**Hand-over note: pneumatic cylinder with position switches**

I visited a maker of pneumatic components that wants a new air cylinder for its range. Its own customers build assembly machines, where the cylinder pushes, clamps, lifts and feeds. It runs its own machining, moulding and press lines and will pay for lasting tooling. It expects to sell 6,000 a year.

**Duty**
- Double acting, 63 mm bore, 75 mm stroke: 1,870 N push at 0.6 MPa.
- Works up to 1.0 MPa; proof pressure 1.5 MPa.
- Up to 1,000 mm/s. It must stop a guided 39 kg load from 0.5 m/s softly at either end, and the user adjusts this from outside.
- The machine guides the load. The rod's end sees at most 30 N sideways.

**Room and mass**
- At most 250 mm long with the rod in.
- Barrel and ends at most 80 mm across, corners included. Adjusters and switches may reach 55 mm from the axis.
- At most 1.8 kg without leads.

**Must fit existing brackets and fittings**
- Rod end: M18 × 1.5 external thread.
- Each end face: four M10 holes on a 38 mm square round a 32 mm locating boss.
- Pivot pins: M14 × 1.5 with an 18 mm shoulder, in opposed pairs on faces 69 mm apart, 14 mm from the front face and 12 mm from the rear.
- Air: R 1/4 fittings.

**Switches**
- Two, each able to signal any point of the stroke and to be turned to face the fitter, with a lamp that shows when it is well placed.
- Two-wire, 24 V DC, up to 40 mA, IP67, 3 m leads.

**Surroundings**
- −10 to 60 °C.
- The end users make batteries: no exposed copper-based metal and no fluoropolymer. Sealed electrics are exempt.

**Service and cost**
- A repair shop must be able to change the rod and piston seals.
- Works cost aim: €80 with both switches.

# The design

## What the numbers ask for

The bore gives π/4 × 63² = 3,117 mm². That is 1,870 N of push at 0.6 MPa and 3,117 N at 1.0 MPa. A 20 mm rod leaves 2,803 mm² for the pull: 1,682 N and 2,803 N. Lifting 39 kg takes 383 N, so force is ample.

Stopping is harder. The load carries ½ × 39 × 0.5² = 4.9 J. A rubber stop that gave 1.5 mm would need a mean force of 3.3 kN. Trapped air over 14 mm needs 0.35 kN above the driving force. So air does the braking and rubber only takes the last contact.

## A body that stays inside 80 mm

| Layout | At the brief's limits | Result |
|---|---|---|
| Tube or profile held by four M8 rods or corner screws | 31.5 mm bore radius + 3 wall + 8 screw + 3 edge = 45.5 mm, or 91 mm across corners | too wide |
| Round tube, both covers rolled in | fits | cannot be opened for seals |
| Round tube, two screwed covers | fits | a second large thread and O-ring to pay for |
| Closed tube, one screwed cover | 72 mm across | chosen |

The length adds up as 39 mm of rod cover with its spigot, 25 mm of piston with bumpers, 75 mm of stroke and 26 mm of closed end: 165 mm.

The wall is 4.5 mm. Hoop stress at proof is only 1.5 × 31.5 / 4.5 = 10.5 MPa; the M67 × 1.5 joint sets the thickness, since its 67.5 mm pilot bore leaves 2.25 mm outside it, where the stress is 1.5 × 33.75 / 2.25 = 22.5 MPa. Tightening to 150 N m gives about 13 kN on the shoulder (150 N m / 11.2 mm, friction 0.15). Proof pressure pulls with 1.5 × π/4 × (67.5² − 20²) = 4.9 kN, so the joint stays closed.

Ports, needles and M10 holes share each end. The port sits 10° to one side of the plane midway between the pivot faces and the needle 20° to the other. That leaves just over 3 mm of metal between the M10 and M7 threads.

## Braking with trapped air

A 27 mm sleeve on each side of the piston enters a floating urethane seal and shuts the main exhaust. The remaining air leaves past an adjustable needle. With 0.6 MPa driving, the mean trapped pressure at the front is (1,870 + 350) / 2,545 mm² = 0.87 MPa. The pocket behind the seal is 28 mm, with a rim that leaves only 0.7 mm of lip unsupported.

On reversal the seal lifts and lets air round its outside, so the piston does not have to start through the needle. A fixed O-ring would need a separate check valve.

The needle closes a 2 mm seat. Four turns of 0.5 mm lift its cone clear. Its collar cannot pass the thread above, so it cannot be unscrewed out under pressure.

## Rod, piston and bearings

The rod is 20 mm so that its M18 thread passes the rod seal's 19.1 mm free lips untouched. Its smallest thread is the M12 × 1.25 that holds the piston: 2,803 N / 92 mm² = 30 MPa. The rear sleeve is also the piston nut, which saves a piece and length.

With the rod out, 30 N acts 143.5 mm from the bush's centre, and the piston's wear ring is 47 mm behind it. The bush carries 30 × 190.5 / 47 = 122 N, or 0.6 MPa on 20 × 10 mm. Bronze and PTFE-lined bushes are barred, so it is oil-filled sintered iron, bought ready-made. An acetal wear ring keeps the aluminium piston off the aluminium bore.

One nitrile ring carries both the rod's pressure lips and its outward scraper.

## Sensing through the wall

Contacts in the end covers would signal only the ends. A ring magnet on the piston can be sensed anywhere through aluminium. A rail would fix the switch's angle; a stainless band lets it slide and turn.

Each board has one detector for the whole switching zone and one for its middle, so a two-colour lamp can show good placement. Potting seals board, lens and lead. The two-core leads are 3.4 mm across and run to the machine's inputs; hoses go to the two ports.

## Pieces and processes

The cost aim decides the tube's blank. Boring it from bar would cut away π/4 × 63² × 112 mm³, or 0.94 kg each and 5.7 t a year. A forged cup avoids most of that. The aim also makes cushion seals, bumpers, retainers and needles the same at both ends: one tool or program each, for 12,000 pieces.

| Pieces | Material | Process | What it asks |
|---|---|---|---|
| Tube cover | aluminium 6061-T6 | forged, turned, milled, honed, hard anodised | run-out for the hone at the floor |
| Rod cover | aluminium 6061-T6 | turned from a slug, milled, anodised | bush seat, seal groove and spigot in one chucking |
| Piston, cushion sleeves | aluminium 6061-T6 | turned; sleeves anodised | relief behind the broached socket |
| Piston rod | steel C45 | turned, ground, hard chromed | allowance for chrome |
| Needles, needle and seal retainers | steel 11SMnPb30 | turned, plated | reliefs behind the threads of needle and needle retainer |
| Piston and rod seals | nitrile | moulded | mould joint off the sealing faces |
| Cushion seals, bumpers, cable bushes | TPU | injection moulded | undercuts shallow enough to strip |
| Wear ring | acetal | injection moulded | a split |
| Switch case, lens | PBT-GF30, PC | injection moulded | draft |
| Switch board | FR4 | etched, machine placed | fits a slot in the case |
| Bands, end plates | stainless 304 | stamped, spot-welded | flat faces to weld |

Bought: bush, magnet ring, eight O-rings, nuts, screws, washers, leads, potting and labels.

## Building and opening it

1. Put the rear cushion seal into the tube and press in its retainer.
2. Dress the piston, stack it with the sleeves on the rod, and lock the rear sleeve with thread locker.
3. Grease and slide the piston in. A cone from 65.4 mm leads its seal into the bore.
4. Pass the finished rod cover over the rod and tighten it until the flats of both covers line up.
5. Fit bands, needle units, labels, switches and rod nut.

The covers are drilled as a matched pair, because a thread alone would not bring their holes into line. For service, spanners on the 69 mm flats open the joint, and the rod comes out with its piston.

## Check against the brief

- **Bore, stroke, push:** met; 63 mm, 75 mm, 1,870 N.
- **1.0 MPa, proof 1.5 MPa:** met by calculation; joint 13 kN against 4.9 kN, tube wall at the joint 22.5 MPa against a yield of about 240 MPa.
- **1,000 mm/s:** to be tested. Air in the 6 mm passage moves at 3,117 / 28.3 = 110 m/s.
- **39 kg from 0.5 m/s:** to be tested at both ends.
- **30 N sideways:** met by calculation; 0.6 MPa at 1 m/s is 0.6 MPa·m/s, against about 1 for oil-filled sintered iron. Bush wear to be tested.
- **Length:** met; 225 mm.
- **Width:** met; 72 mm barrel, and 48.7 mm from the axis to the lamp.
- **Mass:** met; 1.52 kg, with the switches estimated.
- **Brackets and fittings:** met; M18 × 1.5 rod end, M10 on a 38 mm square round a 32 mm boss, M14 × 1.5 with 18 mm seats on 69 mm flats, 14 and 12 mm from the faces. The ports are tapped parallel, so the taper fitting does the sealing, with a sealant free of fluoropolymer.
- **Switch placing:** met; each switch reaches both ends of the stroke, with the other turned aside. From its drawn place the front one needs 75.2 mm of travel rearward and the rear one 72.7 mm forward; each has 79.5 mm that way. The lamp's zones are to be tested.
- **24 V, 40 mA, IP67:** to be tested. **3 m leads:** missed as drawn, the rear one being about 2.9 m; both must be ordered at 3 m.
- **−10 to 60 °C:** to be tested.
- **No copper-based metal or fluoropolymer:** met outside the sealed electrics, once the leads' bare copper ends are in the machine's enclosed terminals.
- **Seal changes:** met for rod and piston.
- **€80:** not costed; pieces, bought parts and assembly must be priced before tooling is ordered. **6,000 a year:** the processes suit it.

Trade-offs: a damaged cover means replacing the pair. Cushion seals sit behind pressed rings and are slow to change. 
Still open: only tightening holds the main joint, so it must be pressure-cycled, and given a lock if it loosens. Full screw torque can leave the switch clamps' plates slightly bent; the 1.2 mm plates must be thicker, or a lower torque shown to hold the switch.

design.py (build123d, millimetres) builds the pieces and their assembly, and ends with product, the parts list, where each made piece names the folder of its shop programs. Its other words: bodies: what moves as one, the first standing still; joins: how the copies of a body hold; joints: a tree, each at 0 in the pose drawn; after: joints that move first; holds_by: the pair that keeps a setting, or hand, or load; lifted: off the floor for this move; stops: copies that meet at the end of a range; cables: drawn only; order: each copy with the way it comes from, and how far; show: about six seconds of the product at work; stands: false if it is held, hung or bolted down; mounted: what a wall, door or bench holds; comes_out: pulls right out; yearly: how many are made in a year; spec: the ratings, loads, sizes and flows of such a product; turn: leaves its place by turning; drives: what moves each axis; tools: tool points with their payload. Part 1 of 2:

FILE: design.py
"""Round-body air cylinder, 63 bore x 75 stroke: air cushions, magnetic piston, two band-mounted switches."""
from math import acos, atan2, cos, degrees, hypot, pi, radians, sin, tan

from build123d import *


# Body: a rod cover screwed into a closed tube
BORE, STROKE = 63, 75
BODY_D, BODY_L = 72, 90 + STROKE
COVER_L = 27
TUBE_L = BODY_L - COVER_L
END_WALL = 26
BORE_L = TUBE_L - END_WALL
RIM_EDGE, SEAM_EDGE, LEAD = 0.8, 0.2, 0.3  # chamfers: end rims, the seam, seats and bosses
BOSS_D, BOSS_L = 32, 2  # locating boss for flange, foot or clevis
FLATS = 69
FLAT_RUN = 10  # the flats run this far past the pivot holes

# Screwed joint, M67 x 1.5, with a pilot and an O-ring. The covers are a matched pair: the rod cover's flats and holes
# are placed from its own tube's, with the joint tight.
JOINT_D, JOINT_PITCH, SPIGOT_L = 67, 1.5, 12
JOINT_TORQUE = 150
PILOT_D, PILOT_L, PILOT_PLAY = 67.5, 3, 0.06
GASKET_ID, GASKET_CORD, GASKET_ROOT, GASKET_W = 64, 1.5, 65.1, 2
JOINT_START = PILOT_L + GASKET_W
RELIEF_D, RELIEF_Z, RELIEF_W = 67.4, 11, 2.5
MOUTH_D, MOUTH_L = 68.6, 1.5  # 20 degree lead-in for the O-ring, which is 68.1 across in its groove
THROAT_D, THROAT_L = 65.4, 3.2  # the thread's crests, and from there a 20 degree lead-in for the piston seal, 64.1 across in its groove
RUN_OUT_D = 63.6  # the hone runs out here, at the bore's floor

# Holes of both ends; angles run round the body from the plane midway between the flats
FRONT_PORT, REAR_PORT, PORT_ANGLE = 14, 12, -10  # from the end faces; the pivot holes lie in the same planes
PORT_D, PORT_PITCH, PORT_THREAD = 13.157, 1.337, 12  # Rc 1/4 (ISO 7-1), tapped parallel as Rp 1/4
PORT_SINK = 15.5
PORT_DRILL, PORT_DEPTH = 11.5, 14.5
PASSAGE_D, PASSAGE_SHIFT = 6, 2.5  # from the port's floor to the cushion pocket
MOUNT_SQUARE, MOUNT_D, MOUNT_PITCH, MOUNT_THREAD = 38, 10, 1.5, 16  # M10
MOUNT_DRILL, MOUNT_DEPTH = 8.5, 18.5
PIVOT_D, PIVOT_PITCH, PIVOT_THREAD = 14, 1.5, 13  # M14 x 1.5 for trunnion pins
PIVOT_DRILL, PIVOT_DEPTH = 12.5, 15.5
PIVOT_SEAT_D, PIVOT_SEAT_L = 18, 3
DRILL_POINT = 140

# Cushion pockets and seals
POCKET_D, REAR_POCKET_L, FRONT_POCKET_L = 28, 23.5, 25
POCKET_EDGE = 0.2  # the pocket's rim backs the cushion seal
GALLERY_D, GALLERY_W, GALLERY_LAND = 31, 4, 1.5  # takes the rear port's air round the sleeve, behind that rim
CHAMBER_D, CHAMBER_L = 34, 4  # the cushion seal floats here
RING_D, RING_ID, RING_L, PRESS = 36, 29, 3, 0.08  # seal retainer
CUSHION_D, CUSHION_LIP, CUSHION_MOUTH, CUSHION_L = 32.4, 26.2, 28.4, 2.7  # stretched on its sleeve, it still leaves the air a way round it
CUSHION_LAND = 1.2
FEET, FOOT_D, FOOT_L, FOOT_CIRCLE = 8, 1.8, 0.8, 30.4  # air returns between the feet
GALLERY_Z = BORE_L + RING_L + CHAMBER_L + GALLERY_LAND

# Rod seal and bush
NOSE_BORE, WEB_BORE, WEB_L = 22.2, 20.5, 1
GLAND_D, GLAND_L = 28, 4.5
ROD_SEAL_L, ROD_SEAL_HEEL, LIP_W, LIP_FLARE = 4, 2, 0.9, 0.45
WIPER_BORE, WIPER_ROOT, WIPER_L, WIPER_TIP = 19.4, 22, 1.7, 0.85  # the seal's outward scraper lip, in the nose
BUSH_D, BUSH_L, BUSH_PRESS = 24, 10, 0.05  # s7 in an H7 seat
BUSH_CLOSE = 0.04  # sold so much over size, the bore closes to H7 when pressed in on a mandrel
BUSH_Z = GLAND_L + WEB_L

# Cushion needles; R is a distance from the cylinder's axis
FRONT_NEEDLE, REAR_NEEDLE, NEEDLE_ANGLE = 18, 17, 20
SPOT_D, SPOT_R = 12.5, 35.4
RECESS_D, RECESS_L = 9.4, 0.75  # for the retainer's O-ring
VALVE_D, VALVE_PITCH, VALVE_THREAD, VALVE_DRILL, VALVE_DEPTH = 7, 0.5, 8.8, 6.5, 9.6  # M7 x 0.5
STEM_BORE, SEAT_D, SEAT_R = 3, 2, 23
BYPASS_D, BYPASS_R = 2.5, 25  # front bypass, from the spigot's face to the needle
SLANT_D, SLANT_ANGLE, SLANT_SHIFT = 2, 15, 2.1  # rear bypass, drilled through the needle's bore to the cushion seal's chamber
SLANT_L = (SPOT_R - VALVE_DEPTH - CHAMBER_D / 2) / cos(radians(SLANT_ANGLE)) + 1
HEX_AF, HEX_D, HEX_L = 11, 12, 4
SHANK_L, SHANK_NECK_D, SHANK_NECK_L = 8, 6.3, 0.9
GUIDE_D, GUIDE_THREAD = 4.6, 5.4
NEEDLE_D, NEEDLE_PITCH, NEEDLE_L = 4, 0.5, 12  # M4 x 0.5
NEEDLE_NECK_D, NEEDLE_NECK_L = 3.3, 1.1
COLLAR_D, COLLAR_L, COLLAR_ROOT, COLLAR_GROOVE = 4.5, 2.8, 3, 1.5
STEM_D, TIP_D, CONE_ANGLE = 2.5, 1, 15
SLOT_W, SLOT_L = 0.8, 1.2
NEEDLE_TURNS, NEEDLE_OPEN = 4, 2  # turns in all, and open as set
SHUT_R = SPOT_R + HEX_L - GUIDE_THREAD - NEEDLE_TURNS * NEEDLE_PITCH  # the collar's top with the needle shut
NEEDLE_R = SHUT_R + NEEDLE_OPEN * NEEDLE_PITCH
CONE_TOP = SEAT_R - SHUT_R + (STEM_D - SEAT_D) / 2 / tan(radians(CONE_ANGLE))
CONE_TIP = SEAT_R - SHUT_R - (SEAT_D - TIP_D) / 2 / tan(radians(CONE_ANGLE))
LOCK_AF, LOCK_L = 7, 2  # ISO 4035 M4
SMALL_CORD, VALVE_RING_ID = 1, 7.5

# Piston
PISTON_D, PISTON_L, HUB_BORE = 62.4, 22, 14
GROOVE_ROOT = 54  # of the seal's and the magnet's grooves
SEAL_Z, SEAL_GROOVE = 3.5, 3
SEAL_D, SEAL_W, SEAL_WAIST, SEAL_FOOT = 63.8, 2.6, 2, 1.2
MAGNET_Z, MAGNET_W, MAGNET_D, MAGNET_GAP = 8, 4, 61.6, 0.5
WEAR_Z, WEAR_W, WEAR_ROOT, WEAR_D, WEAR_GAP = 13.5, 7, 59.8, 62.8, 2
SIDE_PLAY = 0.2  # of rings in their grooves
DISH_D, DISH_L, UNDERCUT_D, UNDERCUT_W = 46, 2, 48, 1.1  # holds a bumper
BUMPER_ID, BUMPER_PROUD, BUMPER_VENTS, VENT_W, VENT_L = 36, 1.5, 4, 3, 0.8
HUB_CORD, HUB_GROOVE_D, HUB_GROOVE_W = 1.5, 16.4, 2  # O-rings on the rod's spigot
PISTON_X = COVER_L + BORE_L - BUMPER_PROUD - PISTON_L  # its front face, retracted

# Cushion sleeves; the rear one is the piston's nut
SLEEVE_D, SLEEVE_L, NOSE_D, NOSE_L = POCKET_D - 1, 25.5, 25.4, 2.5
SLEEVE_FLANGE = 4
NUT_D, NUT_PITCH, NUT_START, NUT_THREAD, NUT_MOUTH = 12, 1.25, 6, 18.5, 14.2  # M12 x 1.25, tapped out into the socket's relief
KEY_AF, KEY_PILOT, KEY_L, KEY_RELIEF = 14, 14.2, 5.5, 16.4  # socket for a 14 mm key, over a relief for the broach

# Piston rod
ROD_D, ROD_PLAY, ROD_OUT = 20, 0.07, 58  # the chrome takes 0.03 of the play
END_D, END_PITCH, END_THREAD = 18, 1.5, 32  # M18 x 1.5
NECK_D, NECK_L, TAPER_L = 17, 2.2, 2.6
ROD_FLATS, ROD_FLATS_END = 18, 43
THREAD_EDGE = 1
SHOULDER_Z = ROD_OUT + PISTON_X + DISH_L - SLEEVE_FLANGE
STUB_PLAY, STUB_L, STUB_THREAD = 0.04, 40.5, 13
STUB_SEAT, STUB_CONE = 24.4, 2.1  # the O-rings pass clear over the thread and climb this cone to their seat
NUT_AF, NUT_L = 27, 11

# Switch: x from the clamp lug to the lead, z out from the tube
CASE_L, CASE_W, CASE_H, CASE_R, DRAFT = 27.5, 8, 11.4, 0.6, 1
CASE_Z = 6.1  # the lead's axis; only the lug bears on the tube, and the case clears the other band
CASE_TOP = CASE_Z + CASE_H / 2
LUG_L, LUG_W, ROOF_T = 9.3, 6, 1.2  # the band's ends lie in a recess on each side, under the case's roof
SCREW_Z, SCREW_HOLE = 7.3, 3.4
LUG_LAND, LUG_WAIST = 1.2, 0.5  # the ends pivot on the land and draw in toward the waist, which tightens the band
CORE_L, CORE_H, CORE_Z, CORE_DEPTH = 6.5, 3, 3, 2  # cored from both sides of the lug
CASE_WALL, ROOM_X, ROOM_DRAFT, ROOM_R, ROOM_FILLET = 1, 10.3, 0.5, 0.5, 0.3
ROOM_W, ROOM_H = CASE_W - 2 * CASE_WALL, CASE_H - 2 * CASE_WALL
LAMP_X, LAMP_D, LAMP_RIM, LAMP_H = 17.5, 3.2, 0.3, 0.9
LAMP_HOLE, LAMP_PLAY = 2.4, 0.2
FLANGE_L, FLANGE_EDGE, GROMMET_D, GROMMET_L = 1.5, 0.4, 5.5, 4.5
RIBS, RIB_PITCH, RIB_GROOVE, RIB_DEPTH = 2, 1.5, 0.5, 0.25
PLUG_L, PLUG_PLAY, PLUG_WALL = 3, 0.1, 0.8  # the bush's hollow plug, which the potting fills
BEAD_H, BEAD_L = 0.4, 1  # two beads in the plug's mouth key it to the potting
BOARD_L, BOARD_H, BOARD_T, BOARD_X, BOARD_Y = 13.2, 8.8, 0.8, 9.7, -0.9
BOARD_SLOT, BOARD_GRIP = 1, 0.6
LEAD_D, CORE_D, BARE_L = 3.4, 1.1, 6
LEAD_GRIP = 0.4  # the bush is stretched over the lead and bonded to it
SHEATH_X = BOARD_X + BOARD_L + SIDE_PLAY  # the sheath is potted from here to the bush's flange
PAD_X, PAD_PITCH, PAD_HOLE = 11.9, 2, 0.8  # the lead's solder holes in the board
SENSOR_X = 12.3  # over the magnet at the end of the stroke
LED_PITCH = 2.1  # both under the lamp
PACKAGES = {"SOT-23": (3.5, 3.5, 1.2), "SOT-323": (2.8, 2.3, 1.2), "SOD-523": (2.1, 1, 1.2), "LED": (1.7, 0.7, 0.9),
            "0402": (1.7, 0.7, 0.6), "0402 across": (0.7, 1.7, 0.6)}
BOARD_PARTS = {  # package, x and y on the board, underside
    "U1": ("SOT-23", SENSOR_X - BOARD_X, 2.1, False), "U2": ("SOT-23", SENSOR_X - BOARD_X, 2.1, True),
    "U3": ("SOT-23", 6.6, 2.1, True), "U4": ("SOT-23", 8.2, -2.1, True), "Q1": ("SOT-323", 9.6, 2.6, False), "Q2": ("SOT-323", 6.1, 2.6, False),
    "D1": ("SOD-523", 11.2, 3, True), "D2": ("SOD-523", 11.5, -3, True),
    "D3": ("LED", LAMP_X - BOARD_X - LED_PITCH / 2, -3.1, False), "D4": ("LED", LAMP_X - BOARD_X + LED_PITCH / 2, -3.1, False),
    "R1": ("0402", 4.3, -3.1, False), "R2": ("0402", 8.8, -1.7, False), "R3": ("0402", 7.4, 0.5, False), "R4": ("0402", 9.4, 0.5, False),
    "R5": ("0402", 4.3, -0.8, False), "R6": ("0402 across", 5.7, -2.6, True), "R7": ("0402 across", 5.7, -0.6, True),
    "C1": ("0402 across", 9.1, 2.6, True), "C2": ("0402 across", 9.1, 0.7, True), "C3": ("0402", 2.1, -0.8, False),
}

# Switch clamps
FRONT_BAND, REAR_BAND = 42.5, 131
BAND_W, BAND_T, BAND_BEND, BAND_GRIP = 9, 0.3, 0.8, 0.04  # the band is short by its grip on the tube
EAR_Z, EAR_TOP = 1.5, 10.3  # above the tube
PLATE_T, PLATE_CORNER = 1.2, 0.8
SCREW_D, SCREW_L, HEAD_D, HEAD_L = 3, 14, 5.6, 2.4  # ISO 7045 M3
BURR_L = 1.1  # drawn collar of the tapped plate
WASHER_BORE, WASHER_D, WASHER_T = 3.1, 5.6, 1  # DIN 7980 M3
BAND_R = BODY_D / 2 - BAND_GRIP
BEND_Y, BEND_Z = LUG_W / 2 + BAND_T + BAND_BEND, BODY_D / 2 + EAR_Z
LEAVE = degrees(atan2(BEND_Y, BEND_Z) + acos((BAND_R + BAND_T + BAND_BEND) / hypot(BEND_Y, BEND_Z)))  # where the band leaves the tube

# Labels
FILM = 0.1
LABEL_X, LABEL_L, LABEL_W, LABEL_ANGLE = 89, 34, 21, -3
STICKER_X, STICKER_D, STICKER_ANGLE = 64, 10, -5

AXIS_Z = BAND_R + BAND_T
ROLL, SWITCH_ANGLE, ROD_ANGLE, NUT_ANGLE = 48.2, 91, 3, 18

COIL_X, COIL_Y, COIL_RUN, COIL_R, COIL_PITCH = 82, 68, 35, 44, 3.5

ON_BASE = (Align.CENTER, Align.CENTER, Align.MIN)


def half_section(points):
    """Half of a round piece's section, from (diameter, z) corners."""
    with BuildSketch(Plane.XZ) as section:
        Polygon(*[(d / 2, z) for d, z in points], align=None)
    return section.sketch


def radial(angle, r, z):
    """A plane at r from the axis that faces outward, so many degrees round the body."""
    out = Vector(cos(radians(angle)), sin(radians(angle)), 0)
    return Plane(origin=out * r + Vector(0, 0, z), x_dir=(0, 0, 1), z_dir=out)


def point_length(d):
    return d / 2 / tan(radians(DRILL_POINT / 2))


def drilled_hole(d, depth):
    """A blind hole with the drill's point, at the current locations."""
    Hole(d / 2, depth)
    with Locations((0, 0, -depth)):
        Cone(0, d / 2, point_length(d), align=(Align.CENTER, Align.CENTER, Align.MAX), mode=Mode.SUBTRACT)


def cushion_pocket(mouth, way, depth):
    """Corners of the retainer's seat, the seal's chamber and the pocket, from the mouth inward."""
    rim = RING_L + CHAMBER_L
    steps = [(RING_D + 2 * LEAD, 0), (RING_D, LEAD), (RING_D, RING_L), (CHAMBER_D, RING_L), (CHAMBER_D, rim),
             (POCKET_D + 2 * POCKET_EDGE, rim), (POCKET_D, rim + POCKET_EDGE), (POCKET_D, depth)]
    return [(d, mouth + way * z) for d, z in steps]


def end_face(face, way):
    """Corners of the boss and the end face, out to the rim."""
    steps = [(BOSS_D - 2 * LEAD, -BOSS_L), (BOSS_D, LEAD - BOSS_L), (BOSS_D, 0), (BODY_D - 2 * RIM_EDGE, 0), (BODY_D, RIM_EDGE)]
    return [(d, face + way * z) for d, z in steps]


def end_features(face, way, port, needle):
    """Flats and holes of one end. face: its z; way: +1 or -1, toward the piston."""
    port_z, needle_z = face + way * port, face + way * needle
    # spanner flats, with the pivot holes
    with Locations(radial(90, FLATS / 2, face), radial(-90, FLATS / 2, face)):
        Box(2 * (port + FLAT_RUN), BODY_D, BODY_D - FLATS, align=ON_BASE, mode=Mode.SUBTRACT)
    with Locations(radial(90, FLATS / 2, port_z), radial(-90, FLATS / 2, port_z)):
        CounterSinkHole(PIVOT_SEAT_D / 2, PIVOT_SEAT_D / 2 + LEAD, PIVOT_SEAT_L, 90)
        Hole(PIVOT_D / 2, PIVOT_THREAD)
        drilled_hole(PIVOT_DRILL, PIVOT_DEPTH)
    # mounting holes
    with Locations(Plane(origin=(0, 0, face), x_dir=(1, 0, 0), z_dir=(0, 0, -way))), GridLocations(MOUNT_SQUARE, MOUNT_SQUARE, 2, 2):
        CounterSinkHole(MOUNT_D / 2, MOUNT_D / 2 + LEAD, MOUNT_THREAD, 90)
        drilled_hole(MOUNT_DRILL, MOUNT_DEPTH)
    # port, and its passage to the cushion pocket
    with Locations(radial(PORT_ANGLE, BODY_D / 2, port_z)):
        CounterSinkHole(PORT_D / 2, PORT_SINK / 2, PORT_THREAD, 90)
        drilled_hole(PORT_DRILL, PORT_DEPTH)
    with Locations(radial(PORT_ANGLE, BODY_D / 2, port_z + way * PASSAGE_SHIFT)):
        Hole(PASSAGE_D / 2, (BODY_D - POCKET_D) / 2 + 1)
    # needle bore, down to the seat and on into the pocket
    with Locations(radial(NEEDLE_ANGLE, SPOT_R, needle_z)):
        Cylinder(SPOT_D / 2, HEX_L, align=ON_BASE, mode=Mode.SUBTRACT)
        CounterBoreHole(VALVE_D / 2, RECESS_D / 2, RECESS_L, VALVE_THREAD)
        Hole(VALVE_DRILL / 2, VALVE_DEPTH)
        Hole(STEM_BORE / 2, SPOT_R - SEAT_R)
        Hole(SEAT_D / 2, SPOT_R - POCKET_D / 2 + 1)


def rear_bypass():
    """The plane at the rear bypass's mouth, in the floor of the needle's bore; it faces out along the drilling."""
    return radial(NEEDLE_ANGLE, SPOT_R - VALVE_DEPTH, TUBE_L - REAR_NEEDLE - SLANT_SHIFT) * Rot(0, SLANT_ANGLE, 0)


def make_rod_cover():
    inner = COVER_L + SPIGOT_L
    pilot, floor = PILOT_D - PILOT_PLAY, inner - FRONT_POCKET_L
    with BuildPart() as cover:
        revolve(half_section([
            *end_face(0, 1), (BODY_D, COVER_L - SEAM_EDGE), (BODY_D - 2 * SEAM_EDGE, COVER_L),
            # pilot, O-ring groove and thread
            (pilot, COVER_L), (pilot, COVER_L + PILOT_L - LEAD), (pilot - 2 * LEAD, COVER_L + PILOT_L),
            (GASKET_ROOT, COVER_L + PILOT_L), (GASKET_ROOT, COVER_L + JOINT_START), (JOINT_D, COVER_L + JOINT_START),
            (JOINT_D, inner - THREAD_EDGE), (JOINT_D - 2 * THREAD_EDGE, inner),
            *cushion_pocket(inner, -1, FRONT_POCKET_L),
            # bush seat, rod seal groove and nose
            (BUSH_D + 2 * LEAD, floor), (BUSH_D, floor - LEAD), (BUSH_D, BUSH_Z), (WEB_BORE, BUSH_Z),
            (WEB_BORE, GLAND_L), (GLAND_D, GLAND_L), (GLAND_D, 0), (NOSE_BORE, 0),
            (NOSE_BORE, LEAD - BOSS_L), (NOSE_BORE + 2 * LEAD, -BOSS_L),
        ]), Axis.Z)
        end_features(0, 1, FRONT_PORT, FRONT_NEEDLE)
        with Locations(radial(NEEDLE_ANGLE, BYPASS_R, inner).origin):
            Hole(BYPASS_D / 2, inner - FRONT_NEEDLE)
    return cover.part


def make_tube_cover():
    throat = RELIEF_Z + RELIEF_W
    with BuildPart() as tube:
        revolve(half_section([
            (0, TUBE_L + BOSS_L), *end_face(TUBE_L, -1), (BODY_D, SEAM_EDGE), (BODY_D - 2 * SEAM_EDGE, 0),
            # O-ring bore, thread, relief and lead-in
            (MOUTH_D, 0), (PILOT_D, MOUTH_L), (PILOT_D, JOINT_START), (JOINT_D, JOINT_START + (PILOT_D - JOINT_D) / 2), (JOINT_D, RELIEF_Z),
            (RELIEF_D, RELIEF_Z), (RELIEF_D, throat), (THROAT_D, throat), (BORE, throat + THROAT_L),
            (BORE, BORE_L - RELIEF_W), (RUN_OUT_D, BORE_L - RELIEF_W), (RUN_OUT_D, BORE_L),
            *cushion_pocket(BORE_L, 1, REAR_POCKET_L), (0, BORE_L + REAR_POCKET_L),
        ]), Axis.Z)
        with Locations((0, 0, GALLERY_Z)):
            Cylinder(GALLERY_D / 2, GALLERY_W, align=ON_BASE, mode=Mode.SUBTRACT)
        end_features(TUBE_L, -1, REAR_PORT, REAR_NEEDLE)
        with Locations(rear_bypass()):
            Hole(SLANT_D / 2, SLANT_L)
    return tube.part


def make_piston_rod():
    shaft, stub, end = ROD_D - ROD_PLAY, HUB_BORE - STUB_PLAY, SHOULDER_Z + STUB_L
    with BuildPart() as rod:
        revolve(half_section([
            (0, 0), (END_D - 2 * THREAD_EDGE, 0), (END_D, THREAD_EDGE), (END_D, END_THREAD - (END_D - NECK_D) / 2),
            (NECK_D, END_THREAD), (NECK_D, END_THREAD + NECK_L), (shaft, END_THREAD + NECK_L + TAPER_L),
            (shaft, SHOULDER_Z - LEAD), (shaft - 2 * LEAD, SHOULDER_Z), (stub, SHOULDER_Z),
            (stub, SHOULDER_Z + STUB_SEAT), (NUT_D, SHOULDER_Z + STUB_SEAT + STUB_CONE),
            (NUT_D, end - THREAD_EDGE), (NUT_D - 2 * THREAD_EDGE, end), (0, end),
        ]), Axis.Z)
        with Locations(radial(0, ROD_FLATS / 2, ROD_FLATS_END), radial(180, ROD_FLATS / 2, ROD_FLATS_END)):
            Box(ROD_FLATS_END - END_THREAD, ROD_D, ROD_D, align=(Align.MAX, Align.CENTER, Align.MIN), mode=Mode.SUBTRACT)
    return rod.part


def groove(outer, root, z, width):
    """Corners of a square groove."""
    return [(outer, z), (root, z), (root, z + width), (outer, z + width)]


def make_piston():
    dish = [(HUB_BORE, DISH_L + LEAD), (HUB_BORE + 2 * LEAD, DISH_L), (UNDERCUT_D, DISH_L), (UNDERCUT_D, DISH_L - UNDERCUT_W),
            (DISH_D, DISH_L - UNDERCUT_W), (DISH_D, LEAD), (DISH_D + 2 * LEAD, 0), (PISTON_D - 2 * LEAD, 0), (PISTON_D, LEAD)]
    with BuildPart() as piston:
        revolve(half_section([
            *dish,
            *groove(PISTON_D, GROOVE_ROOT, SEAL_Z, SEAL_GROOVE),
            *groove(PISTON_D, GROOVE_ROOT, MAGNET_Z, MAGNET_W),
            *groove(PISTON_D, WEAR_ROOT, WEAR_Z, WEAR_W),
            *[(d, PISTON_L - z) for d, z in reversed(dish)],
            *groove(HUB_BORE, HUB_GROOVE_D, (PISTON_L + HUB_GROOVE_W) / 2, -HUB_GROOVE_W),
        ]), Axis.Z)
    return piston.part


def sleeve_outside():
    """Corners of a cushion sleeve, from its O-ring recess at the piston round to its nose."""
    return [(HUB_GROOVE_D, HUB_GROOVE_W), (HUB_GROOVE_D, LEAD), (HUB_GROOVE_D + 2 * LEAD, 0), (SLEEVE_D - 2 * LEAD, 0),
            (SLEEVE_D, LEAD), (SLEEVE_D, SLEEVE_L - NOSE_L), (NOSE_D, SLEEVE_L)]


def make_front_sleeve():
    with BuildPart() as sleeve:
        revolve(half_section([
            *sleeve_outside(), (ROD_D + 2 * LEAD, SLEEVE_L), (ROD_D, SLEEVE_L - LEAD), (ROD_D, SLEEVE_FLANGE),
            (HUB_BORE + 2 * LEAD, SLEEVE_FLANGE), (HUB_BORE, SLEEVE_FLANGE - LEAD), (HUB_BORE, HUB_GROOVE_W),
        ]), Axis.Z)
    return sleeve.part


def make_rear_sleeve():
    with BuildPart() as sleeve:
        revolve(half_section([
            *sleeve_outside(), (KEY_PILOT + 2 * LEAD, SLEEVE_L), (KEY_PILOT, SLEEVE_L - LEAD), (KEY_PILOT, SLEEVE_L - KEY_L),
            (KEY_RELIEF, SLEEVE_L - KEY_L), (KEY_RELIEF, NUT_THREAD), (NUT_D, NUT_THREAD), (NUT_D, NUT_START), (NUT_MOUTH, NUT_START), (NUT_MOUTH, HUB_GROOVE_W),
        ]), Axis.Z)
        with BuildSketch(Plane.XY.offset(SLEEVE_L)):
            RegularPolygon(KEY_AF / 2, 6, major_radius=False)
        extrude(amount=-KEY_L, mode=Mode.SUBTRACT)
    return sleeve.part


def make_bush():
    with BuildPart() as bush:
        Cylinder((BUSH_D + BUSH_PRESS) / 2, BUSH_L, align=ON_BASE)
        Hole((ROD_D + BUSH_CLOSE) / 2)
        chamfer(bush.edges().filter_by(GeomType.CIRCLE), LEAD)
    return bush.part


def make_seal_retainer():
    with BuildPart() as ring:
        Cylinder((RING_D + PRESS) / 2, RING_L, align=ON_BASE)
        Hole(RING_ID / 2)
        chamfer(ring.edges().filter_by(GeomType.CIRCLE).group_by(SortBy.RADIUS)[-1].sort_by(Axis.Z)[0], LEAD)
    return ring.part


def make_cushion_seal():
    with BuildPart() as seal:
        revolve(half_section([
            (CUSHION_LIP + 2 * LEAD, 0), (CUSHION_D, 0), (CUSHION_D, CUSHION_L), (CUSHION_MOUTH, CUSHION_L), (CUSHION_LIP, CUSHION_LAND), (CUSHION_LIP, LEAD),
        ]), Axis.Z)
        with Locations((0, 0, CUSHION_L)), PolarLocations(FOOT_CIRCLE / 2, FEET):
            Cylinder(FOOT_D / 2, FOOT_L, align=ON_BASE)
    return seal.part


def make_rod_seal():
    inner, outer = ROD_D - 2 * LIP_FLARE, GLAND_D + 2 * LIP_FLARE
    with BuildPart() as seal:  # drawn with its lips free; the room between scraper and pressure lip holds grease
        revolve(half_section([
            (ROD_D + SIDE_PLAY, 0), (WIPER_BORE, -WIPER_L), (WIPER_BORE + 2 * WIPER_TIP, -WIPER_L), (WIPER_ROOT, 0),
            (GLAND_D - SIDE_PLAY, 0), (GLAND_D - SIDE_PLAY, ROD_SEAL_HEEL), (outer, ROD_SEAL_L), (outer - 2 * LIP_W, ROD_SEAL_L),
            ((ROD_D + GLAND_D) / 2 + LIP_W, ROD_SEAL_HEEL), ((ROD_D + GLAND_D) / 2 - LIP_W, ROD_SEAL_HEEL),
            (inner + 2 * LIP_W, ROD_SEAL_L), (inner, ROD_SEAL_L), (ROD_D + SIDE_PLAY, ROD_SEAL_HEEL),
        ]), Axis.Z)
    return seal.part


def make_piston_seal():
    root, crown = GROOVE_ROOT / 2 - SIDE_PLAY, (SEAL_D - SEAL_WAIST) / 2
    with BuildPart() as seal:  # drawn free: a broad foot, a thin web and a round crown
        with BuildSketch(Plane.XZ):
            with Locations((root, 0)):
                Rectangle(SEAL_FOOT, SEAL_W, align=(Align.MIN, Align.CENTER))
                Rectangle(crown - root, SEAL_WAIST, align=(Align.MIN, Align.CENTER))
            with Locations((crown, 0)):
                Circle(SEAL_WAIST / 2)
        revolve(axis=Axis.Z)
    return seal.part


def make_wear_ring():
    with BuildPart() as ring:
        Cylinder(WEAR_D / 2, WEAR_W - SIDE_PLAY)
        Hole(WEAR_ROOT / 2)
        chamfer(ring.edges().filter_by(GeomType.CIRCLE).group_by(SortBy.RADIUS)[-1], LEAD)
        Box(WEAR_D, WEAR_GAP, WEAR_W, align=(Align.MIN, Align.CENTER, Align.CENTER), mode=Mode.SUBTRACT)
    return ring.part


def make_magnet_ring():
    with BuildPart() as ring:
        Cylinder(MAGNET_D / 2, MAGNET_W - SIDE_PLAY)
        Hole(GROOVE_ROOT / 2)
        Box(MAGNET_D, MAGNET_GAP, MAGNET_W, align=(Align.MAX, Align.CENTER, Align.CENTER), mode=Mode.SUBTRACT)
    return ring.part


def make_bumper():
    top, rim, rim_l = DISH_L + BUMPER_PROUD, UNDERCUT_D - 2 * SIDE_PLAY, UNDERCUT_W - SIDE_PLAY / 2
    with BuildPart() as bumper:
        revolve(half_section([
            (BUMPER_ID, 0), (rim - 2 * LEAD, 0), (rim, LEAD), (rim, rim_l), (DISH_D, rim_l), (DISH_D, top - LEAD), (DISH_D - 2 * LEAD, top),
            (BUMPER_ID + 2 * LEAD, top), (BUMPER_ID, top - LEAD),
        ]), Axis.Z)
        with Locations((0, 0, top - VENT_L)), PolarLocations(DISH_D / 2, BUMPER_VENTS):  # air reaches the whole piston at the start
            Box(DISH_D / 2, VENT_W, VENT_L, align=ON_BASE, mode=Mode.SUBTRACT)
    return bumper.part


def make_cushion_needle():
    land, edge = (COLLAR_L - COLLAR_GROOVE) / 2, (NEEDLE_D - NEEDLE_NECK_D) / 2
    with BuildPart() as needle:
        revolve(half_section([
            (0, CONE_TIP), (TIP_D, CONE_TIP), (STEM_D, CONE_TOP), (STEM_D, -COLLAR_L), (COLLAR_D, -COLLAR_L),
            *groove(COLLAR_D, COLLAR_ROOT, land - COLLAR_L, COLLAR_GROOVE), (COLLAR_D, 0),
            (NEEDLE_NECK_D, 0), (NEEDLE_NECK_D, NEEDLE_NECK_L), (NEEDLE_D, NEEDLE_NECK_L),
            (NEEDLE_D, NEEDLE_L - edge), (NEEDLE_NECK_D, NEEDLE_L), (0, NEEDLE_L),
        ]), Axis.Z)
        with Locations((0, 0, NEEDLE_L - SLOT_L)):
            Box(COLLAR_D, SLOT_W, SLOT_L, align=ON_BASE, mode=Mode.SUBTRACT)
    return needle.part


def make_needle_retainer():
    stop, crown = HEX_L - GUIDE_THREAD, (HEX_D - HEX_AF) / 2
    with BuildPart() as retainer:
        revolve(half_section([
            (GUIDE_D + LEAD, -SHANK_L), (VALVE_D - 2 * LEAD, -SHANK_L), (VALVE_D, LEAD - SHANK_L), (VALVE_D, -SHANK_NECK_L),
            (SHANK_NECK_D, -SHANK_NECK_L), (SHANK_NECK_D, 0), (HEX_D, 0), (HEX_D, HEX_L - crown), (HEX_AF, HEX_L),
            (NEEDLE_D, HEX_L), (NEEDLE_D, stop), (GUIDE_D, stop), (GUIDE_D, LEAD - SHANK_L),
        ]), Axis.Z)
        with BuildSketch(Plane.XY.offset(-SHANK_L)):
            RegularPolygon(HEX_AF / 2, 6, major_radius=False)
        extrude(amount=SHANK_L + HEX_L, mode=Mode.INTERSECT)
    return retainer.part


def make_nut(thread, across, length):
    corner = across / cos(radians(30))
    edge = (corner - across) / 2 * tan(radians(30))
    with BuildPart() as nut:
        revolve(half_section([(thread, 0), (across, 0), (corner, edge), (corner, length - edge), (across, length), (thread, length)]), Axis.Z)
        with BuildSketch():
            RegularPolygon(across / 2, 6, major_radius=False)
        extrude(amount=length, mode=Mode.INTERSECT)
    return nut.part


def make_o_ring(bore, cord):
    with BuildPart() as ring:
        Torus((bore + cord) / 2, cord / 2)
    return ring.part


def case_end(x):
    """The plane across the switch at x, facing the lead, with its origin on the lead's axis."""
    return Plane(origin=(x, 0, CASE_Z), x_dir=(0, 1, 0), z_dir=(1, 0, 0))


def board_room():
    """The hollow of the case, with a slot for the board's edge."""
    with BuildPart() as room:
        with BuildSketch(case_end(CASE_L)):
            RectangleRounded(ROOM_W, ROOM_H, ROOM_R)
        extrude(amount=ROOM_X - CASE_L, taper=ROOM_DRAFT)
        fillet(room.faces().sort_by(Axis.X)[0].edges(), ROOM_FILLET)
        with BuildSketch(case_end(ROOM_X - BOARD_GRIP)):
            with Locations((BOARD_Y, 0)):
                Rectangle(BOARD_SLOT, BOARD_H + SIDE_PLAY)
        extrude(amount=BOARD_GRIP + ROOM_FILLET)
    return room.part


def make_switch_case():
    with BuildPart() as case:
        with BuildSketch(Plane.XZ):
            with Locations((0, CASE_Z)):
                Rectangle(CASE_L + FLANGE_L, CASE_H, align=(Align.MIN, Align.CENTER))
        extrude(amount=CASE_W / 2, both=True, taper=DRAFT)
        split(bisect_by=case_end(CASE_L), keep=Keep.BOTTOM)
        fillet([e for e in case.edges().filter_by(Axis.X) if abs(e.center().Y) > CASE_W / 4], CASE_R)
        # the lug's foot, and a recess on each side of it
        with Locations((BAND_W / 2, 0, 0)):
            Box(BAND_W - 2 * LEAD, LUG_W - 2 * LUG_WAIST - SIDE_PLAY, CASE_WALL, align=ON_BASE)
        roof = CASE_TOP - ROOF_T
        with BuildSketch(Plane.YZ):
            Polygon((LUG_W / 2 - LUG_WAIST, 0), (CASE_W, 0), (CASE_W, roof), (LUG_W / 2, roof), (LUG_W / 2, roof - LUG_LAND), align=None)
            mirror(about=Plane.YZ)
        extrude(amount=LUG_L, mode=Mode.SUBTRACT)
        add(board_room(), mode=Mode.SUBTRACT)
        # lamp hole, screw hole and the lug's cores
        with Locations((LAMP_X, 0, CASE_TOP)):
            Hole(LAMP_HOLE / 2, 2 * CASE_WALL)
        with Locations(Plane.XZ * Pos(BAND_W / 2, SCREW_Z)):
            Hole(SCREW_HOLE / 2)
        with BuildSketch(Plane.XZ.offset(LUG_W / 2)):
            with Locations((BAND_W / 2, CORE_Z)):
                RectangleRounded(CORE_L, CORE_H, CASE_R)
        core = extrude(amount=-CORE_DEPTH, taper=DRAFT, mode=Mode.SUBTRACT)
        mirror(core, about=Plane.XZ, mode=Mode.SUBTRACT)
    return case.part


def make_lamp_lens():
    with BuildPart() as lens:
        with BuildSketch(Plane.XZ):
            with BuildLine():
                stem = (LAMP_HOLE - LAMP_PLAY) / 2
                Polyline((0, LAMP_H), (0, -CASE_WALL), (stem, -CASE_WALL), (stem, 0), (LAMP_D / 2, 0), (LAMP_D / 2, LAMP_RIM))
                TangentArc((0, LAMP_H), (LAMP_D / 2, LAMP_RIM), tangent=(1, 0))
            make_face()
        revolve(axis=Axis.Z)
    return lens.part


def plug_hollow():
    """The room in the cable bush's plug, narrowed at its mouth by the beads."""
    wide, high = ROOM_W - PLUG_PLAY - 2 * PLUG_WALL, ROOM_H - PLUG_PLAY - 2 * PLUG_WALL
    with BuildPart() as hollow:
        with BuildSketch():
            RectangleRounded(wide, high, ROOM_R)
        extrude(amount=BEAD_L - PLUG_L)
        with BuildSketch():
            RectangleRounded(wide, high - 2 * BEAD_H, ROOM_R)
        extrude(amount=-PLUG_L)
    return hollow.part


def make_cable_bush():
    """z runs along the lead, from the case's mouth."""
    with BuildPart() as bush:
        with BuildSketch():
            RectangleRounded(CASE_W, CASE_H - SIDE_PLAY, CASE_R)
        extrude(amount=FLANGE_L)
        chamfer(bush.faces().sort_by(Axis.Z)[-1].edges(), FLANGE_EDGE)
        with BuildSketch():
            RectangleRounded(ROOM_W - PLUG_PLAY, ROOM_H - PLUG_PLAY, ROOM_R)
        extrude(amount=-PLUG_L, taper=DRAFT)
        add(plug_hollow(), mode=Mode.SUBTRACT)
        ribs = [corner for n in range(1, RIBS + 1) for corner in groove(GROMMET_D, GROMMET_D - 2 * RIB_DEPTH, FLANGE_L + n * RIB_PITCH - RIB_GROOVE, RIB_GROOVE)]
        tip = FLANGE_L + GROMMET_L
        revolve(half_section([(0, FLANGE_L), (GROMMET_D, FLANGE_L), *ribs, (GROMMET_D, tip - LEAD), (GROMMET_D - 2 * LEAD, tip), (0, tip)]), Axis.Z)
        Hole((LEAD_D - LEAD_GRIP) / 2)
    return bush.part


def make_switch_board():
    with BuildPart() as board:
        Box(BOARD_L, BOARD_H, BOARD_T, align=(Align.MIN, Align.CENTER, Align.MIN))
        with Locations((PAD_X, 0)), GridLocations(0, PAD_PITCH, 1, 2):
            Hole(PAD_HOLE / 2)
    return board.part


def make_potting():
    with BuildPart() as potting:
        add(board_room())
        split(bisect_by=case_end(ROOM_X), keep=Keep.TOP)
        split(bisect_by=case_end(CASE_L - PLUG_L), keep=Keep.BOTTOM)
        add(case_end(CASE_L) * plug_hollow())
        with Locations(case_end(SHEATH_X)):
            Cylinder(LEAD_D / 2, CASE_L - SHEATH_X, align=ON_BASE, mode=Mode.SUBTRACT)
        # it sets round the board and its parts, each taken as a box, and round the lead's cores
        with Locations(ON_BOARD):
            Box(BOARD_L, BOARD_H, BOARD_T, align=(Align.MIN, Align.CENTER, Align.MIN), mode=Mode.SUBTRACT)
        for package, x, y, underside in BOARD_PARTS.values():
            with Locations(ON_BOARD * (Location((x, y, 0), (180, 0, 0)) if underside else Pos(x, y, BOARD_T))):
                Box(*PACKAGES[package], align=ON_BASE, mode=Mode.SUBTRACT)
    return potting.part


def make_band():
    """x is the tube's axis; the ears point along z."""
    out = Vector(sin(radians(LEAVE)), cos(radians(LEAVE)))
    centre = Vector(BEND_Y, BEND_Z)
    with BuildPart() as band:
        with BuildSketch(Plane.YZ):
            with BuildLine():
                for lift in (0, BAND_T):  # inner and outer face of one half
                    ear = Line((LUG_W / 2 + lift, BODY_D / 2 + EAR_TOP), (LUG_W / 2 + lift, BEND_Z))
                    bend = TangentArc(ear @ 1, centre - out * (BAND_BEND + BAND_T - lift), tangent=ear % 1)
                    run = Line(bend @ 1, out * (BAND_R + lift))
                    TangentArc(run @ 1, (0, -BAND_R - lift), tangent=run % 1)
                Line((LUG_W / 2, BODY_D / 2 + EAR_TOP), (LUG_W / 2 + BAND_T, BODY_D / 2 + EAR_TOP))
                mirror(about=Plane.YZ)
            make_face()
        extrude(amount=BAND_W / 2, both=True)
        with Locations(Plane.XZ * Pos(0, BODY_D / 2 + SCREW_Z)):
            Hole(SCREW_HOLE / 2)
    return band.part


def end_plate():
    """A band's end plate without its hole: z out from the ear, y out from the tube."""
    with BuildPart() as plate:
        with BuildSketch():
            with Locations((0, EAR_Z - SCREW_Z)):
                RectangleRounded(BAND_W, EAR_TOP - EAR_Z, PLATE_CORNER, align=(Align.CENTER, Align.MIN))
        extrude(amount=PLATE_T)
    return plate.part


def make_plain_plate():
    with BuildPart() as plate:
        add(end_plate())
        Hole(SCREW_HOLE / 2)
    return plate.part


def make_tapped_plate():
    with BuildPart() as plate:
        add(end_plate())
        Cylinder((SCREW_D + PLATE_T) / 2, PLATE_T + BURR_L, align=ON_BASE)
        Hole(SCREW_D / 2)
    return plate.part


def make_clamp_screw():
    with BuildPart() as screw:
        with BuildSketch(Plane.XZ):
            with BuildLine():
                Polyline((0, HEAD_L), (0, -SCREW_L), (SCREW_D / 2 - LEAD, -SCREW_L), (SCREW_D / 2, LEAD - SCREW_L), (SCREW_D / 2, 0), (HEAD_D / 2, 0), (HEAD_D / 2, HEAD_L / 2))
                TangentArc((0, HEAD_L), (HEAD_D / 2, HEAD_L / 2), tangent=(1, 0))
            make_face()
        revolve(axis=Axis.Z)
        with BuildSketch(Plane.XZ, Plane.YZ):  # cross recess
            with Locations((0, HEAD_L)):
                Trapezoid(SCREW_D, 0.7 * HEAD_L, 60, rotation=180, align=(Align.CENTER, Align.MIN))
        extrude(amount=SCREW_D / 10, both=True, mode=Mode.SUBTRACT)
    return screw.part


def make_spring_washer():
    with BuildPart() as washer:
        Cylinder(WASHER_D / 2, WASHER_T, align=ON_BASE)
        Hole(WASHER_BORE / 2)
        with Locations(Location((WASHER_D / 2, 0, WASHER_T / 2), (30, 0, 0))):  # the slanting split
            Box(WASHER_D / 2, SIDE_PLAY, 4 * WASHER_T, mode=Mode.SUBTRACT)
    return washer.part


def make_label(length, width, corner):
    """Film stuck round the tube, about the z axis."""
    with BuildPart() as label:
        Cylinder(BODY_D / 2 + FILM, 2 * length, rotation=(0, 0, 180))
        Hole(BODY_D / 2)
        with BuildSketch(Plane.YZ):
            if 2 * corner < width:
                RectangleRounded(width, length, corner)
            else:
                Circle(corner)
        extrude(amount=BODY_D, mode=Mode.INTERSECT)
    return label.part


# The body's frame: z along the bore from the front face, x midway between the flats
BODY = Location(Plane(origin=(0, 0, AXIS_Z), x_dir=(0, -cos(radians(ROLL)), sin(radians(ROLL))), z_dir=(1, 0, 0)))


def along(x, turn=0, flip=False):
    return BODY * Pos(0, 0, x) * Rot(0, 0, turn) * Rot(180 * flip, 0, 0)


def valve(x, r, turn=0):
    return BODY * Location(radial(NEEDLE_ANGLE, r, x)) * Rot(0, 0, turn)


def clamp(x):
    return BODY * Location(radial(SWITCH_ANGLE, 0, x))


def on_screw(x, side, out):
    """On the clamp screw's axis, out from the lug's face; side +1 is the tapped plate's."""
    return clamp(x) * Location(Plane(origin=(0, side * (LUG_W / 2 + out), BODY_D / 2 + SCREW_Z), x_dir=(-side, 0, 0), z_dir=(0, side, 0)))

NEEDLES = FRONT_NEEDLE, BODY_L - REAR_NEEDLE
BANDS = FRONT_BAND, REAR_BAND
SWITCHES = [clamp(x) * Rot(0, 0, turn) * Pos(-BAND_W / 2, 0, BODY_D / 2) for x, turn in zip(BANDS, (0, 180))]
POCKETS = [along(COVER_L + SPIGOT_L), along(COVER_L + BORE_L, flip=True)]  # z out of each cushion pocket
DISHES = [along(PISTON_X + DISH_L, flip=True), along(PISTON_X + PISTON_L - DISH_L)]  # z out of each face of the piston
ON_BOARD = Location(Plane(origin=(BOARD_X, BOARD_Y - BOARD_T / 2, CASE_Z), x_dir=(1, 0, 0), z_dir=(0, 1, 0)))

if __name__ == "__main__":
    cushion_seal, seal_retainer, bumper = make_cushion_seal(), make_seal_retainer(), make_bumper()
    needle, retainer, lock_nut = make_cushion_needle(), make_needle_retainer(), make_nut(NEEDLE_D, LOCK_AF, LOCK_L)
    hub_ring, needle_ring, valve_ring = make_o_ring(HUB_BORE, HUB_CORD), make_o_ring(COLLAR_ROOT, SMALL_CORD), make_o_ring(VALVE_RING_ID, SMALL_CORD)
    case, lens, cable_bush, board, potting = make_switch_case(), make_lamp_lens(), make_cable_bush(), make_switch_board(), make_potting()
    band, plain_plate, tapped_plate = make_band(), make_plain_plate(), make_tapped_plate()
    screw, washer = make_clamp_screw(), make_spring_washer()
    assembly = Compound(children=[
        along(0) * make_rod_cover(),  # Rod cover-1
        along(COVER_L) * make_tube_cover(),  # Tube cover-1
        along(COVER_L + PILOT_L + GASKET_W / 2) * make_o_ring(GASKET_ID, GASKET_CORD),  # Tube gasket-1
        along(BUSH_Z) * make_bush(),  # Bush-1
        along(0) * make_rod_seal(),  # Rod seal-1
        *[at * Pos(0, 0, -RING_L - FOOT_L - CUSHION_L) * cushion_seal for at in POCKETS],  # Cushion seal
        *[at * Pos(0, 0, -RING_L) * seal_retainer for at in POCKETS],  # Seal retainer
        along(-ROD_OUT, ROD_ANGLE) * make_piston_rod(),  # Piston rod-1
        along(END_THREAD - NUT_L - ROD_OUT, NUT_ANGLE) * make_nut(END_D, NUT_AF, NUT_L),  # Rod nut-1
        along(PISTON_X) * make_piston(),  # Piston-1
        along(PISTON_X + PISTON_L / 2) * hub_ring,  # Piston gasket-1
        along(PISTON_X + SEAL_Z + SEAL_GROOVE / 2) * make_piston_seal(),  # Piston seal-1
        along(PISTON_X + MAGNET_Z + MAGNET_W / 2) * make_magnet_ring(),  # Magnet ring-1
        along(PISTON_X + WEAR_Z + WEAR_W / 2) * make_wear_ring(),  # Wear ring-1
        *[at * bumper for at in DISHES],  # Bumper
        DISHES[0] * make_front_sleeve(),  # Front sleeve-1
        DISHES[1] * make_rear_sleeve(),  # Rear sleeve-1
        *[at * Pos(0, 0, HUB_GROOVE_W / 2) * hub_ring for at in DISHES],  # Sleeve gasket
        *[valve(x, SPOT_R) * retainer for x in NEEDLES],  # Needle retainer
        *[valve(x, SPOT_R - RECESS_L / 2) * valve_ring for x in NEEDLES],  # Retainer gasket
        *[valve(x, NEEDLE_R) * needle for x in NEEDLES],  # Cushion needle
        *[valve(x, NEEDLE_R - COLLAR_L / 2) * needle_ring for x in NEEDLES],  # Needle seal
        *[valve(x, SPOT_R + HEX_L, 30) * lock_nut for x in NEEDLES],  # Lock nut
        *[at * case for at in SWITCHES],  # Switch case
        *[at * ON_BOARD * board for at in SWITCHES],  # Switch board
        *[at * potting for at in SWITCHES],  # Potting
        *[at * Pos(LAMP_X, 0, CASE_TOP) * lens for at in SWITCHES],  # Lamp lens
        *[at * Location(case_end(CASE_L)) * cable_bush for at in SWITCHES],  # Cable bush
        *[clamp(x) * band for x in BANDS],  # Band
        *[on_screw(x, -1, BAND_T) * plain_plate for x in BANDS],  # Plain plate
        *[on_screw(x, 1, BAND_T) * tapped_plate for x in BANDS],  # Tapped plate
        *[on_screw(x, -1, BAND_T + PLATE_T) * washer for x in BANDS],  # Spring washer
        *[on_screw(x, -1, BAND_T + PLATE_T + WASHER_T) * screw for x in BANDS],  # Clamp screw
        along(LABEL_X, LABEL_ANGLE) * make_label(LABEL_L, LABEL_W, 1),  # Rating label-1
        along(STICKER_X, STICKER_ANGLE) * make_label(STICKER_D, STICKER_D, STICKER_D / 2),  # Sticker-1
    ])


def spot(place, *point):
    return list((place * Pos(*point)).position)


def thread(male, d, pitch, start, end):
    return {"male": male, "d": d, "pitch": pitch, "from": list(start), "to": list(end)}


def axial_thread(male, d, pitch, start, end):
    return thread(male, d, pitch, (0, 0, start), (0, 0, end))


def end_threads(face, way, port, needle):
    def inward(angle, r, z, d, pitch, depth):
        return thread(False, d, pitch, radial(angle, r, face + way * z).origin, radial(angle, r - depth, face + way * z).origin)

    corners = [(x * MOUNT_SQUARE / 2, y * MOUNT_SQUARE / 2) for x in (1, -1) for y in (1, -1)]
    return [inward(PORT_ANGLE, BODY_D / 2, port, PORT_D, PORT_PITCH, PORT_THREAD),
            inward(NEEDLE_ANGLE, SPOT_R - RECESS_L, needle, VALVE_D, VALVE_PITCH, VALVE_THREAD - RECESS_L),
            *[inward(angle, FLATS / 2 - PIVOT_SEAT_L, port, PIVOT_D, PIVOT_PITCH, PIVOT_THREAD - PIVOT_SEAT_L) for angle in (90, -90)],
            *[thread(False, MOUNT_D, MOUNT_PITCH, (x, y, face), (x, y, face + way * MOUNT_THREAD)) for x, y in corners]]


def made(folder, material, finish, **more):
    return {"folder": folder, "material": material, "finish": finish, **more}


def o_ring(bore, cord):
    return {"bought": f"ORING {bore}x{cord}", "material": "rubber NBR", "finish": "black rubber"}


def heading(place, *way):
    return list(Vector(spot(place, *way)) - place.position)


def laid(*points):
    """A lead's way over the table, from (x, y, layer, bearing in degrees)."""
    return [["body", [x, y, LEAD_D * (layer + 0.5)], [cos(radians(a)), sin(radians(a)), 0]] for x, y, layer, a in points]


def coil(layer, halves):
    """So many half turns of a flat oval coil, from the outside inward."""
    points = []
    for n in range(halves):
        side = (-1) ** n
        for step in range(5):
            a, r = 180 * n + 45 * step, COIL_R - COIL_PITCH * (n + step / 4) / 2
            points.append((COIL_X + side * COIL_RUN + r * sin(radians(a)), COIL_Y - r * cos(radians(a)), layer, a))
    return laid(*points)


def lead(body, switch, way):
    """A switch's lead, with its brown and blue cores at the board's pads and at the bare end."""
    out = heading(switch, 1, 0, 0)
    start, leave = ([body, spot(switch, x, 0, CASE_Z), out] for x in (SHEATH_X, CASE_L + FLANGE_L + GROMMET_L))
    cables = [{"d": LEAD_D, "finish": f"{LEAD_GREY} plastic", "through": [start, leave, *way]}]
    end, ahead = Vector(way[-1][1]), Vector(way[-1][2]).normalized()
    for side, colour in ((1, "#6b4226 plastic"), (-1, "#2a55a8 plastic")):
        pad = spot(switch * ON_BOARD, PAD_X, side * PAD_PITCH / 2, BOARD_T + CORE_D / 2)
        cables.append({"d": CORE_D, "finish": colour, "through": [[body, pad, out], [body, spot(switch, CASE_L, 0, CASE_Z - side * CORE_D / 2), out]]})
        across = ahead.cross(Vector(0, 0, side)) * CORE_D / 2
        tip = end + ahead * BARE_L + across * 3 + Vector(0, 0, CORE_D)
        cables.append({"d": CORE_D, "finish": colour, "through": [["body", list(end + across), list(ahead)], ["body", list(tip), list(tip - end)]]})
    return cables


FRONT_WAY = [
    ["front switch", [77, -30.3, 7.4], [1, 0, 0]], ["front switch", [88, -39.7, 12.3], [0, -0.87, 0.5]], ["front switch", [77, -48.5, 18], [-1, 0.1, 0.2]],
    ["body", [42, -40, 19.5], [-1, 0.25, -0.15]], *laid((6, -26, 0, 160), (-9, -6, 0, 90), (16, 22, 0, 5)), *coil(0, 17)]
REAR_WAY = [
    ["body", [88, -24, 5.5], [-1, 0.6, -0.25]], *laid(
        (68, -16.5, 0, 180), (24, -17, 0, 185), (-2, -21, 1, 175), (-21.5, -3, 0, 90), (-8, 17, 1, 30), (30, 24, 1, 0)),
    *coil(1, 14), *laid(
        (70, 56, 2, 130), (30, 62, 2, 200), (-2, 45, 2, 215), (-12, 27, 2, 270), (-8, -8, 2, 285), (4, -22, 1, 350), (30, -20.5, 0, 0), (59, -20.5, 0, 0),
        (70.5, -32, 0, 265), (60, -47, 0, 228), (48, -60, 0, 222), (38, -65, 0, 180), (31, -62.5, 0, 145))]

AXIS, ON_AXIS = [1, 0, 0], [0, 0, AXIS_Z]
BACK = [-1, 0, 0]
VALVE_OUT, SWITCH_OUT, SCREW_OUT = heading(valve(0, 0), 0, 0, 1), heading(clamp(0), 0, 0, 1), heading(clamp(0), 0, -1, 0)
PISTON_AREA = pi * BORE ** 2 / 4
WORKING_BAR, HIGHEST_BAR = 6, 10
CUSHIONED = 14  # of the stroke, at each end
SWITCH_GAP = REAR_BAND - FRONT_BAND - BAND_W  # from band to band, with the other switch turned aside
SWITCH_RANGES = ([FRONT_NEEDLE + HEX_D / 2 + BAND_W / 2 - FRONT_BAND, SWITCH_GAP], [-SWITCH_GAP, NEEDLES[1] - HEX_D / 2 - BAND_W / 2 - REAR_BAND])
ENDS = ((1, "front"), (2, "rear"))


def put(*copies, way=None, travel=20, **more):
    return {"put": list(copies), **({"from": way, "travel": travel} if way else {}), **more}


def valve_steps(n):
    return [{"group": f"valve {n}", "steps": [
                put(f"Cushion needle-{n}"), put(f"Needle seal-{n}", in_place="opened"),
                put(f"Needle retainer-{n}", way=VALVE_OUT), put(f"Retainer gasket-{n}", in_place="opened")]},
            put(f"@valve {n}", way=VALVE_OUT, travel=25), put(f"Lock nut-{n}", way=VALVE_OUT)]


def band_steps(n, way, travel):
    return [{"group": f"band {n}", "steps": [
                put(f"Band-{n}"), put(f"Plain plate-{n}", way=SCREW_OUT), put(f"Tapped plate-{n}", way=[-v for v in SCREW_OUT])]},
            put(f"@band {n}", way=way, travel=travel)]


def switch_steps(n):
    out = heading(SWITCHES[n - 1], 1, 0, 0)
    return [{"group": f"switch {n}", "steps": [
                put(f"Switch case-{n}"), put(f"Switch board-{n}", way=out), put(f"Cable bush-{n}", way=out),
                put(f"Potting-{n}", in_place="poured"), put(f"Lamp lens-{n}", way=SWITCH_OUT)]},  # filled under vacuum through the lamp's hole
            {"group": f"screw {n}", "steps": [put(f"Clamp screw-{n}"), put(f"Spring washer-{n}", way=[-v for v in SCREW_OUT])]}]


ALUMINIUM, STEEL, STAINLESS = "aluminium 6061-T6", "free-cutting steel 11SMnPb30", "stainless steel 304"
LEAD_GREY, CLEAR_ANODISED = "#c9c8c0", "#dcdcd4 anodised aluminium"

product = {
    "name": "Round-body air cylinder 63 x 75 with air cushions and two switches",
    "yearly": 6000,
    "pieces": {
        "Rod cover": made("rod_cover", ALUMINIUM, CLEAR_ANODISED, threads=[
            axial_thread(True, JOINT_D, JOINT_PITCH, COVER_L + JOINT_START, COVER_L + SPIGOT_L), *end_threads(0, 1, FRONT_PORT, FRONT_NEEDLE)]),
        "Tube cover": made("tube_cover", ALUMINIUM, "#b9b5a5 anodised aluminium", threads=[
            axial_thread(False, JOINT_D, JOINT_PITCH, JOINT_START, RELIEF_Z), *end_threads(TUBE_L, -1, REAR_PORT, REAR_NEEDLE)]),
        "Tube gasket": o_ring(GASKET_ID, GASKET_CORD),
        "Bush": {"bought": "sintered iron bush 20 x 24 x 10, sized and oil-filled", "material": "sintered iron SINT-A00, oil-soaked", "finish": "steel", "grams": 8.5},
        "Rod seal": made("rod_seal", "rubber NBR", "black rubber"),
        "Cushion seal": made("cushion_seal", "TPU", "#d8c690 plastic"),
        "Seal retainer": made("seal_retainer", STEEL, "zinc steel"),
        "Piston rod": made("piston_rod", "steel C45", "chrome", threads=[
            axial_thread(True, END_D, END_PITCH, 0, END_THREAD),
            axial_thread(True, NUT_D, NUT_PITCH, SHOULDER_Z + STUB_L - STUB_THREAD, SHOULDER_Z + STUB_L)]),
        "Rod nut": {"bought": "hexagon nut JIS B 1181 type 3, M18 x 1.5, 27 x 11", "material": "steel", "finish": "nickel", "grams": 33,
                    "threads": [axial_thread(False, END_D, END_PITCH, 0, NUT_L)]},
        "Piston": made("piston", ALUMINIUM, "aluminium"),
        "Piston gasket": o_ring(HUB_BORE, HUB_CORD),
        "Piston seal": made("piston_seal", "rubber NBR", "black rubber"),
        "Magnet ring": {"bought": "split flexible ferrite ring magnet 61.6 x 54 x 3.8, rubber bonded, magnetised axially", "material": "rubber", "finish": "#3a302c rubber", "grams": 9.5},
        "Wear ring": made("wear_ring", "acetal (POM)", "white plastic", flexible=True),
        "Bumper": made("bumper", "TPU", "#d8c690 plastic"),
        "Front sleeve": made("front_sleeve", ALUMINIUM, CLEAR_ANODISED),
        "Rear sleeve": made("rear_sleeve", ALUMINIUM, CLEAR_ANODISED, threads=[axial_thread(False, NUT_D, NUT_PITCH, NUT_START, NUT_THREAD)]),
        "Sleeve gasket": o_ring(HUB_BORE, HUB_CORD),
        "Needle retainer": made("needle_retainer", STEEL, "nickel", threads=[
            axial_thread(True, VALVE_D, VALVE_PITCH, -SHANK_L, -SHANK_NECK_L), axial_thread(False, NEEDLE_D, NEEDLE_PITCH, HEX_L - GUIDE_THREAD, HEX_L)]),
        "Retainer gasket": o_ring(VALVE_RING_ID, SMALL_CORD),
        "Cushion needle": made("cushion_needle", STEEL, "nickel", threads=[axial_thread(True, NEEDLE_D, NEEDLE_PITCH, NEEDLE_NECK_L, NEEDLE_L)]),
        "Needle seal": o_ring(COLLAR_ROOT, SMALL_CORD),
        "Lock nut": {"bought": "ISO4035 M4x0.5", "finish": "nickel"},
        "Switch case": made("switch_case", "PBT-GF30", "#e2dfd2 plastic"),
        "Switch board": made("switch_board", "FR4", "green"),
        "Potting": {"bought": "clear soft polyurethane potting compound, 0.7 ml", "material": "polyurethane rubber", "finish": "clear", "grams": 0.8},
        "Lamp lens": made("lamp_lens", "PC", "clear"),
        "Cable bush": made("cable_bush", "TPU", f"{LEAD_GREY} plastic"),
        "Band": made("band", STAINLESS, "stainless steel", flexible=True),
        "Plain plate": made("plain_plate", STAINLESS, "stainless steel"),
        "Tapped plate": made("tapped_plate", STAINLESS, "stainless steel"),
        "Spring washer": {"bought": "spring lock washer M3, DIN 7980, square section, 3.1 x 5.6 x 1", "material": "zinc steel", "finish": "zinc steel", "grams": 0.1},
        "Clamp screw": {"bought": "ISO7045 M3x14", "finish": "nickel"},
        "Rating label": {"bought": "self-adhesive polyester label 34 x 21", "material": "PET", "finish": "#e8edf2 plastic", "grams": 0.1},
        "Sticker": {"bought": "self-adhesive polyester dot 10", "material": "PET", "finish": "#94653c plastic", "grams": 0.01},
    },
    "bodies": {
        "body": [],
        "piston rings": ["Piston seal-1", "Wear ring-1"],
        "rod": ["Piston rod-1", "Rod nut-1", "Piston-1", "Piston gasket-1", "Magnet ring-1", "Bumper-1", "Bumper-2",
                "Front sleeve-1", "Rear sleeve-1", "Sleeve gasket-1", "Sleeve gasket-2"],
        **{f"{end} needle": [f"Cushion needle-{n}", f"Needle seal-{n}"] for n, end in ENDS},
        **{f"{end} lock": [f"Lock nut-{n}"] for n, end in ENDS},
        **{f"{end} switch": [f"{piece}-{n}" for piece in ("Switch case", "Switch board", "Potting", "Lamp lens", "Cable bush", "Band", "Plain plate",
                                                          "Tapped plate", "Spring washer", "Clamp screw")] for n, end in ENDS},
    },
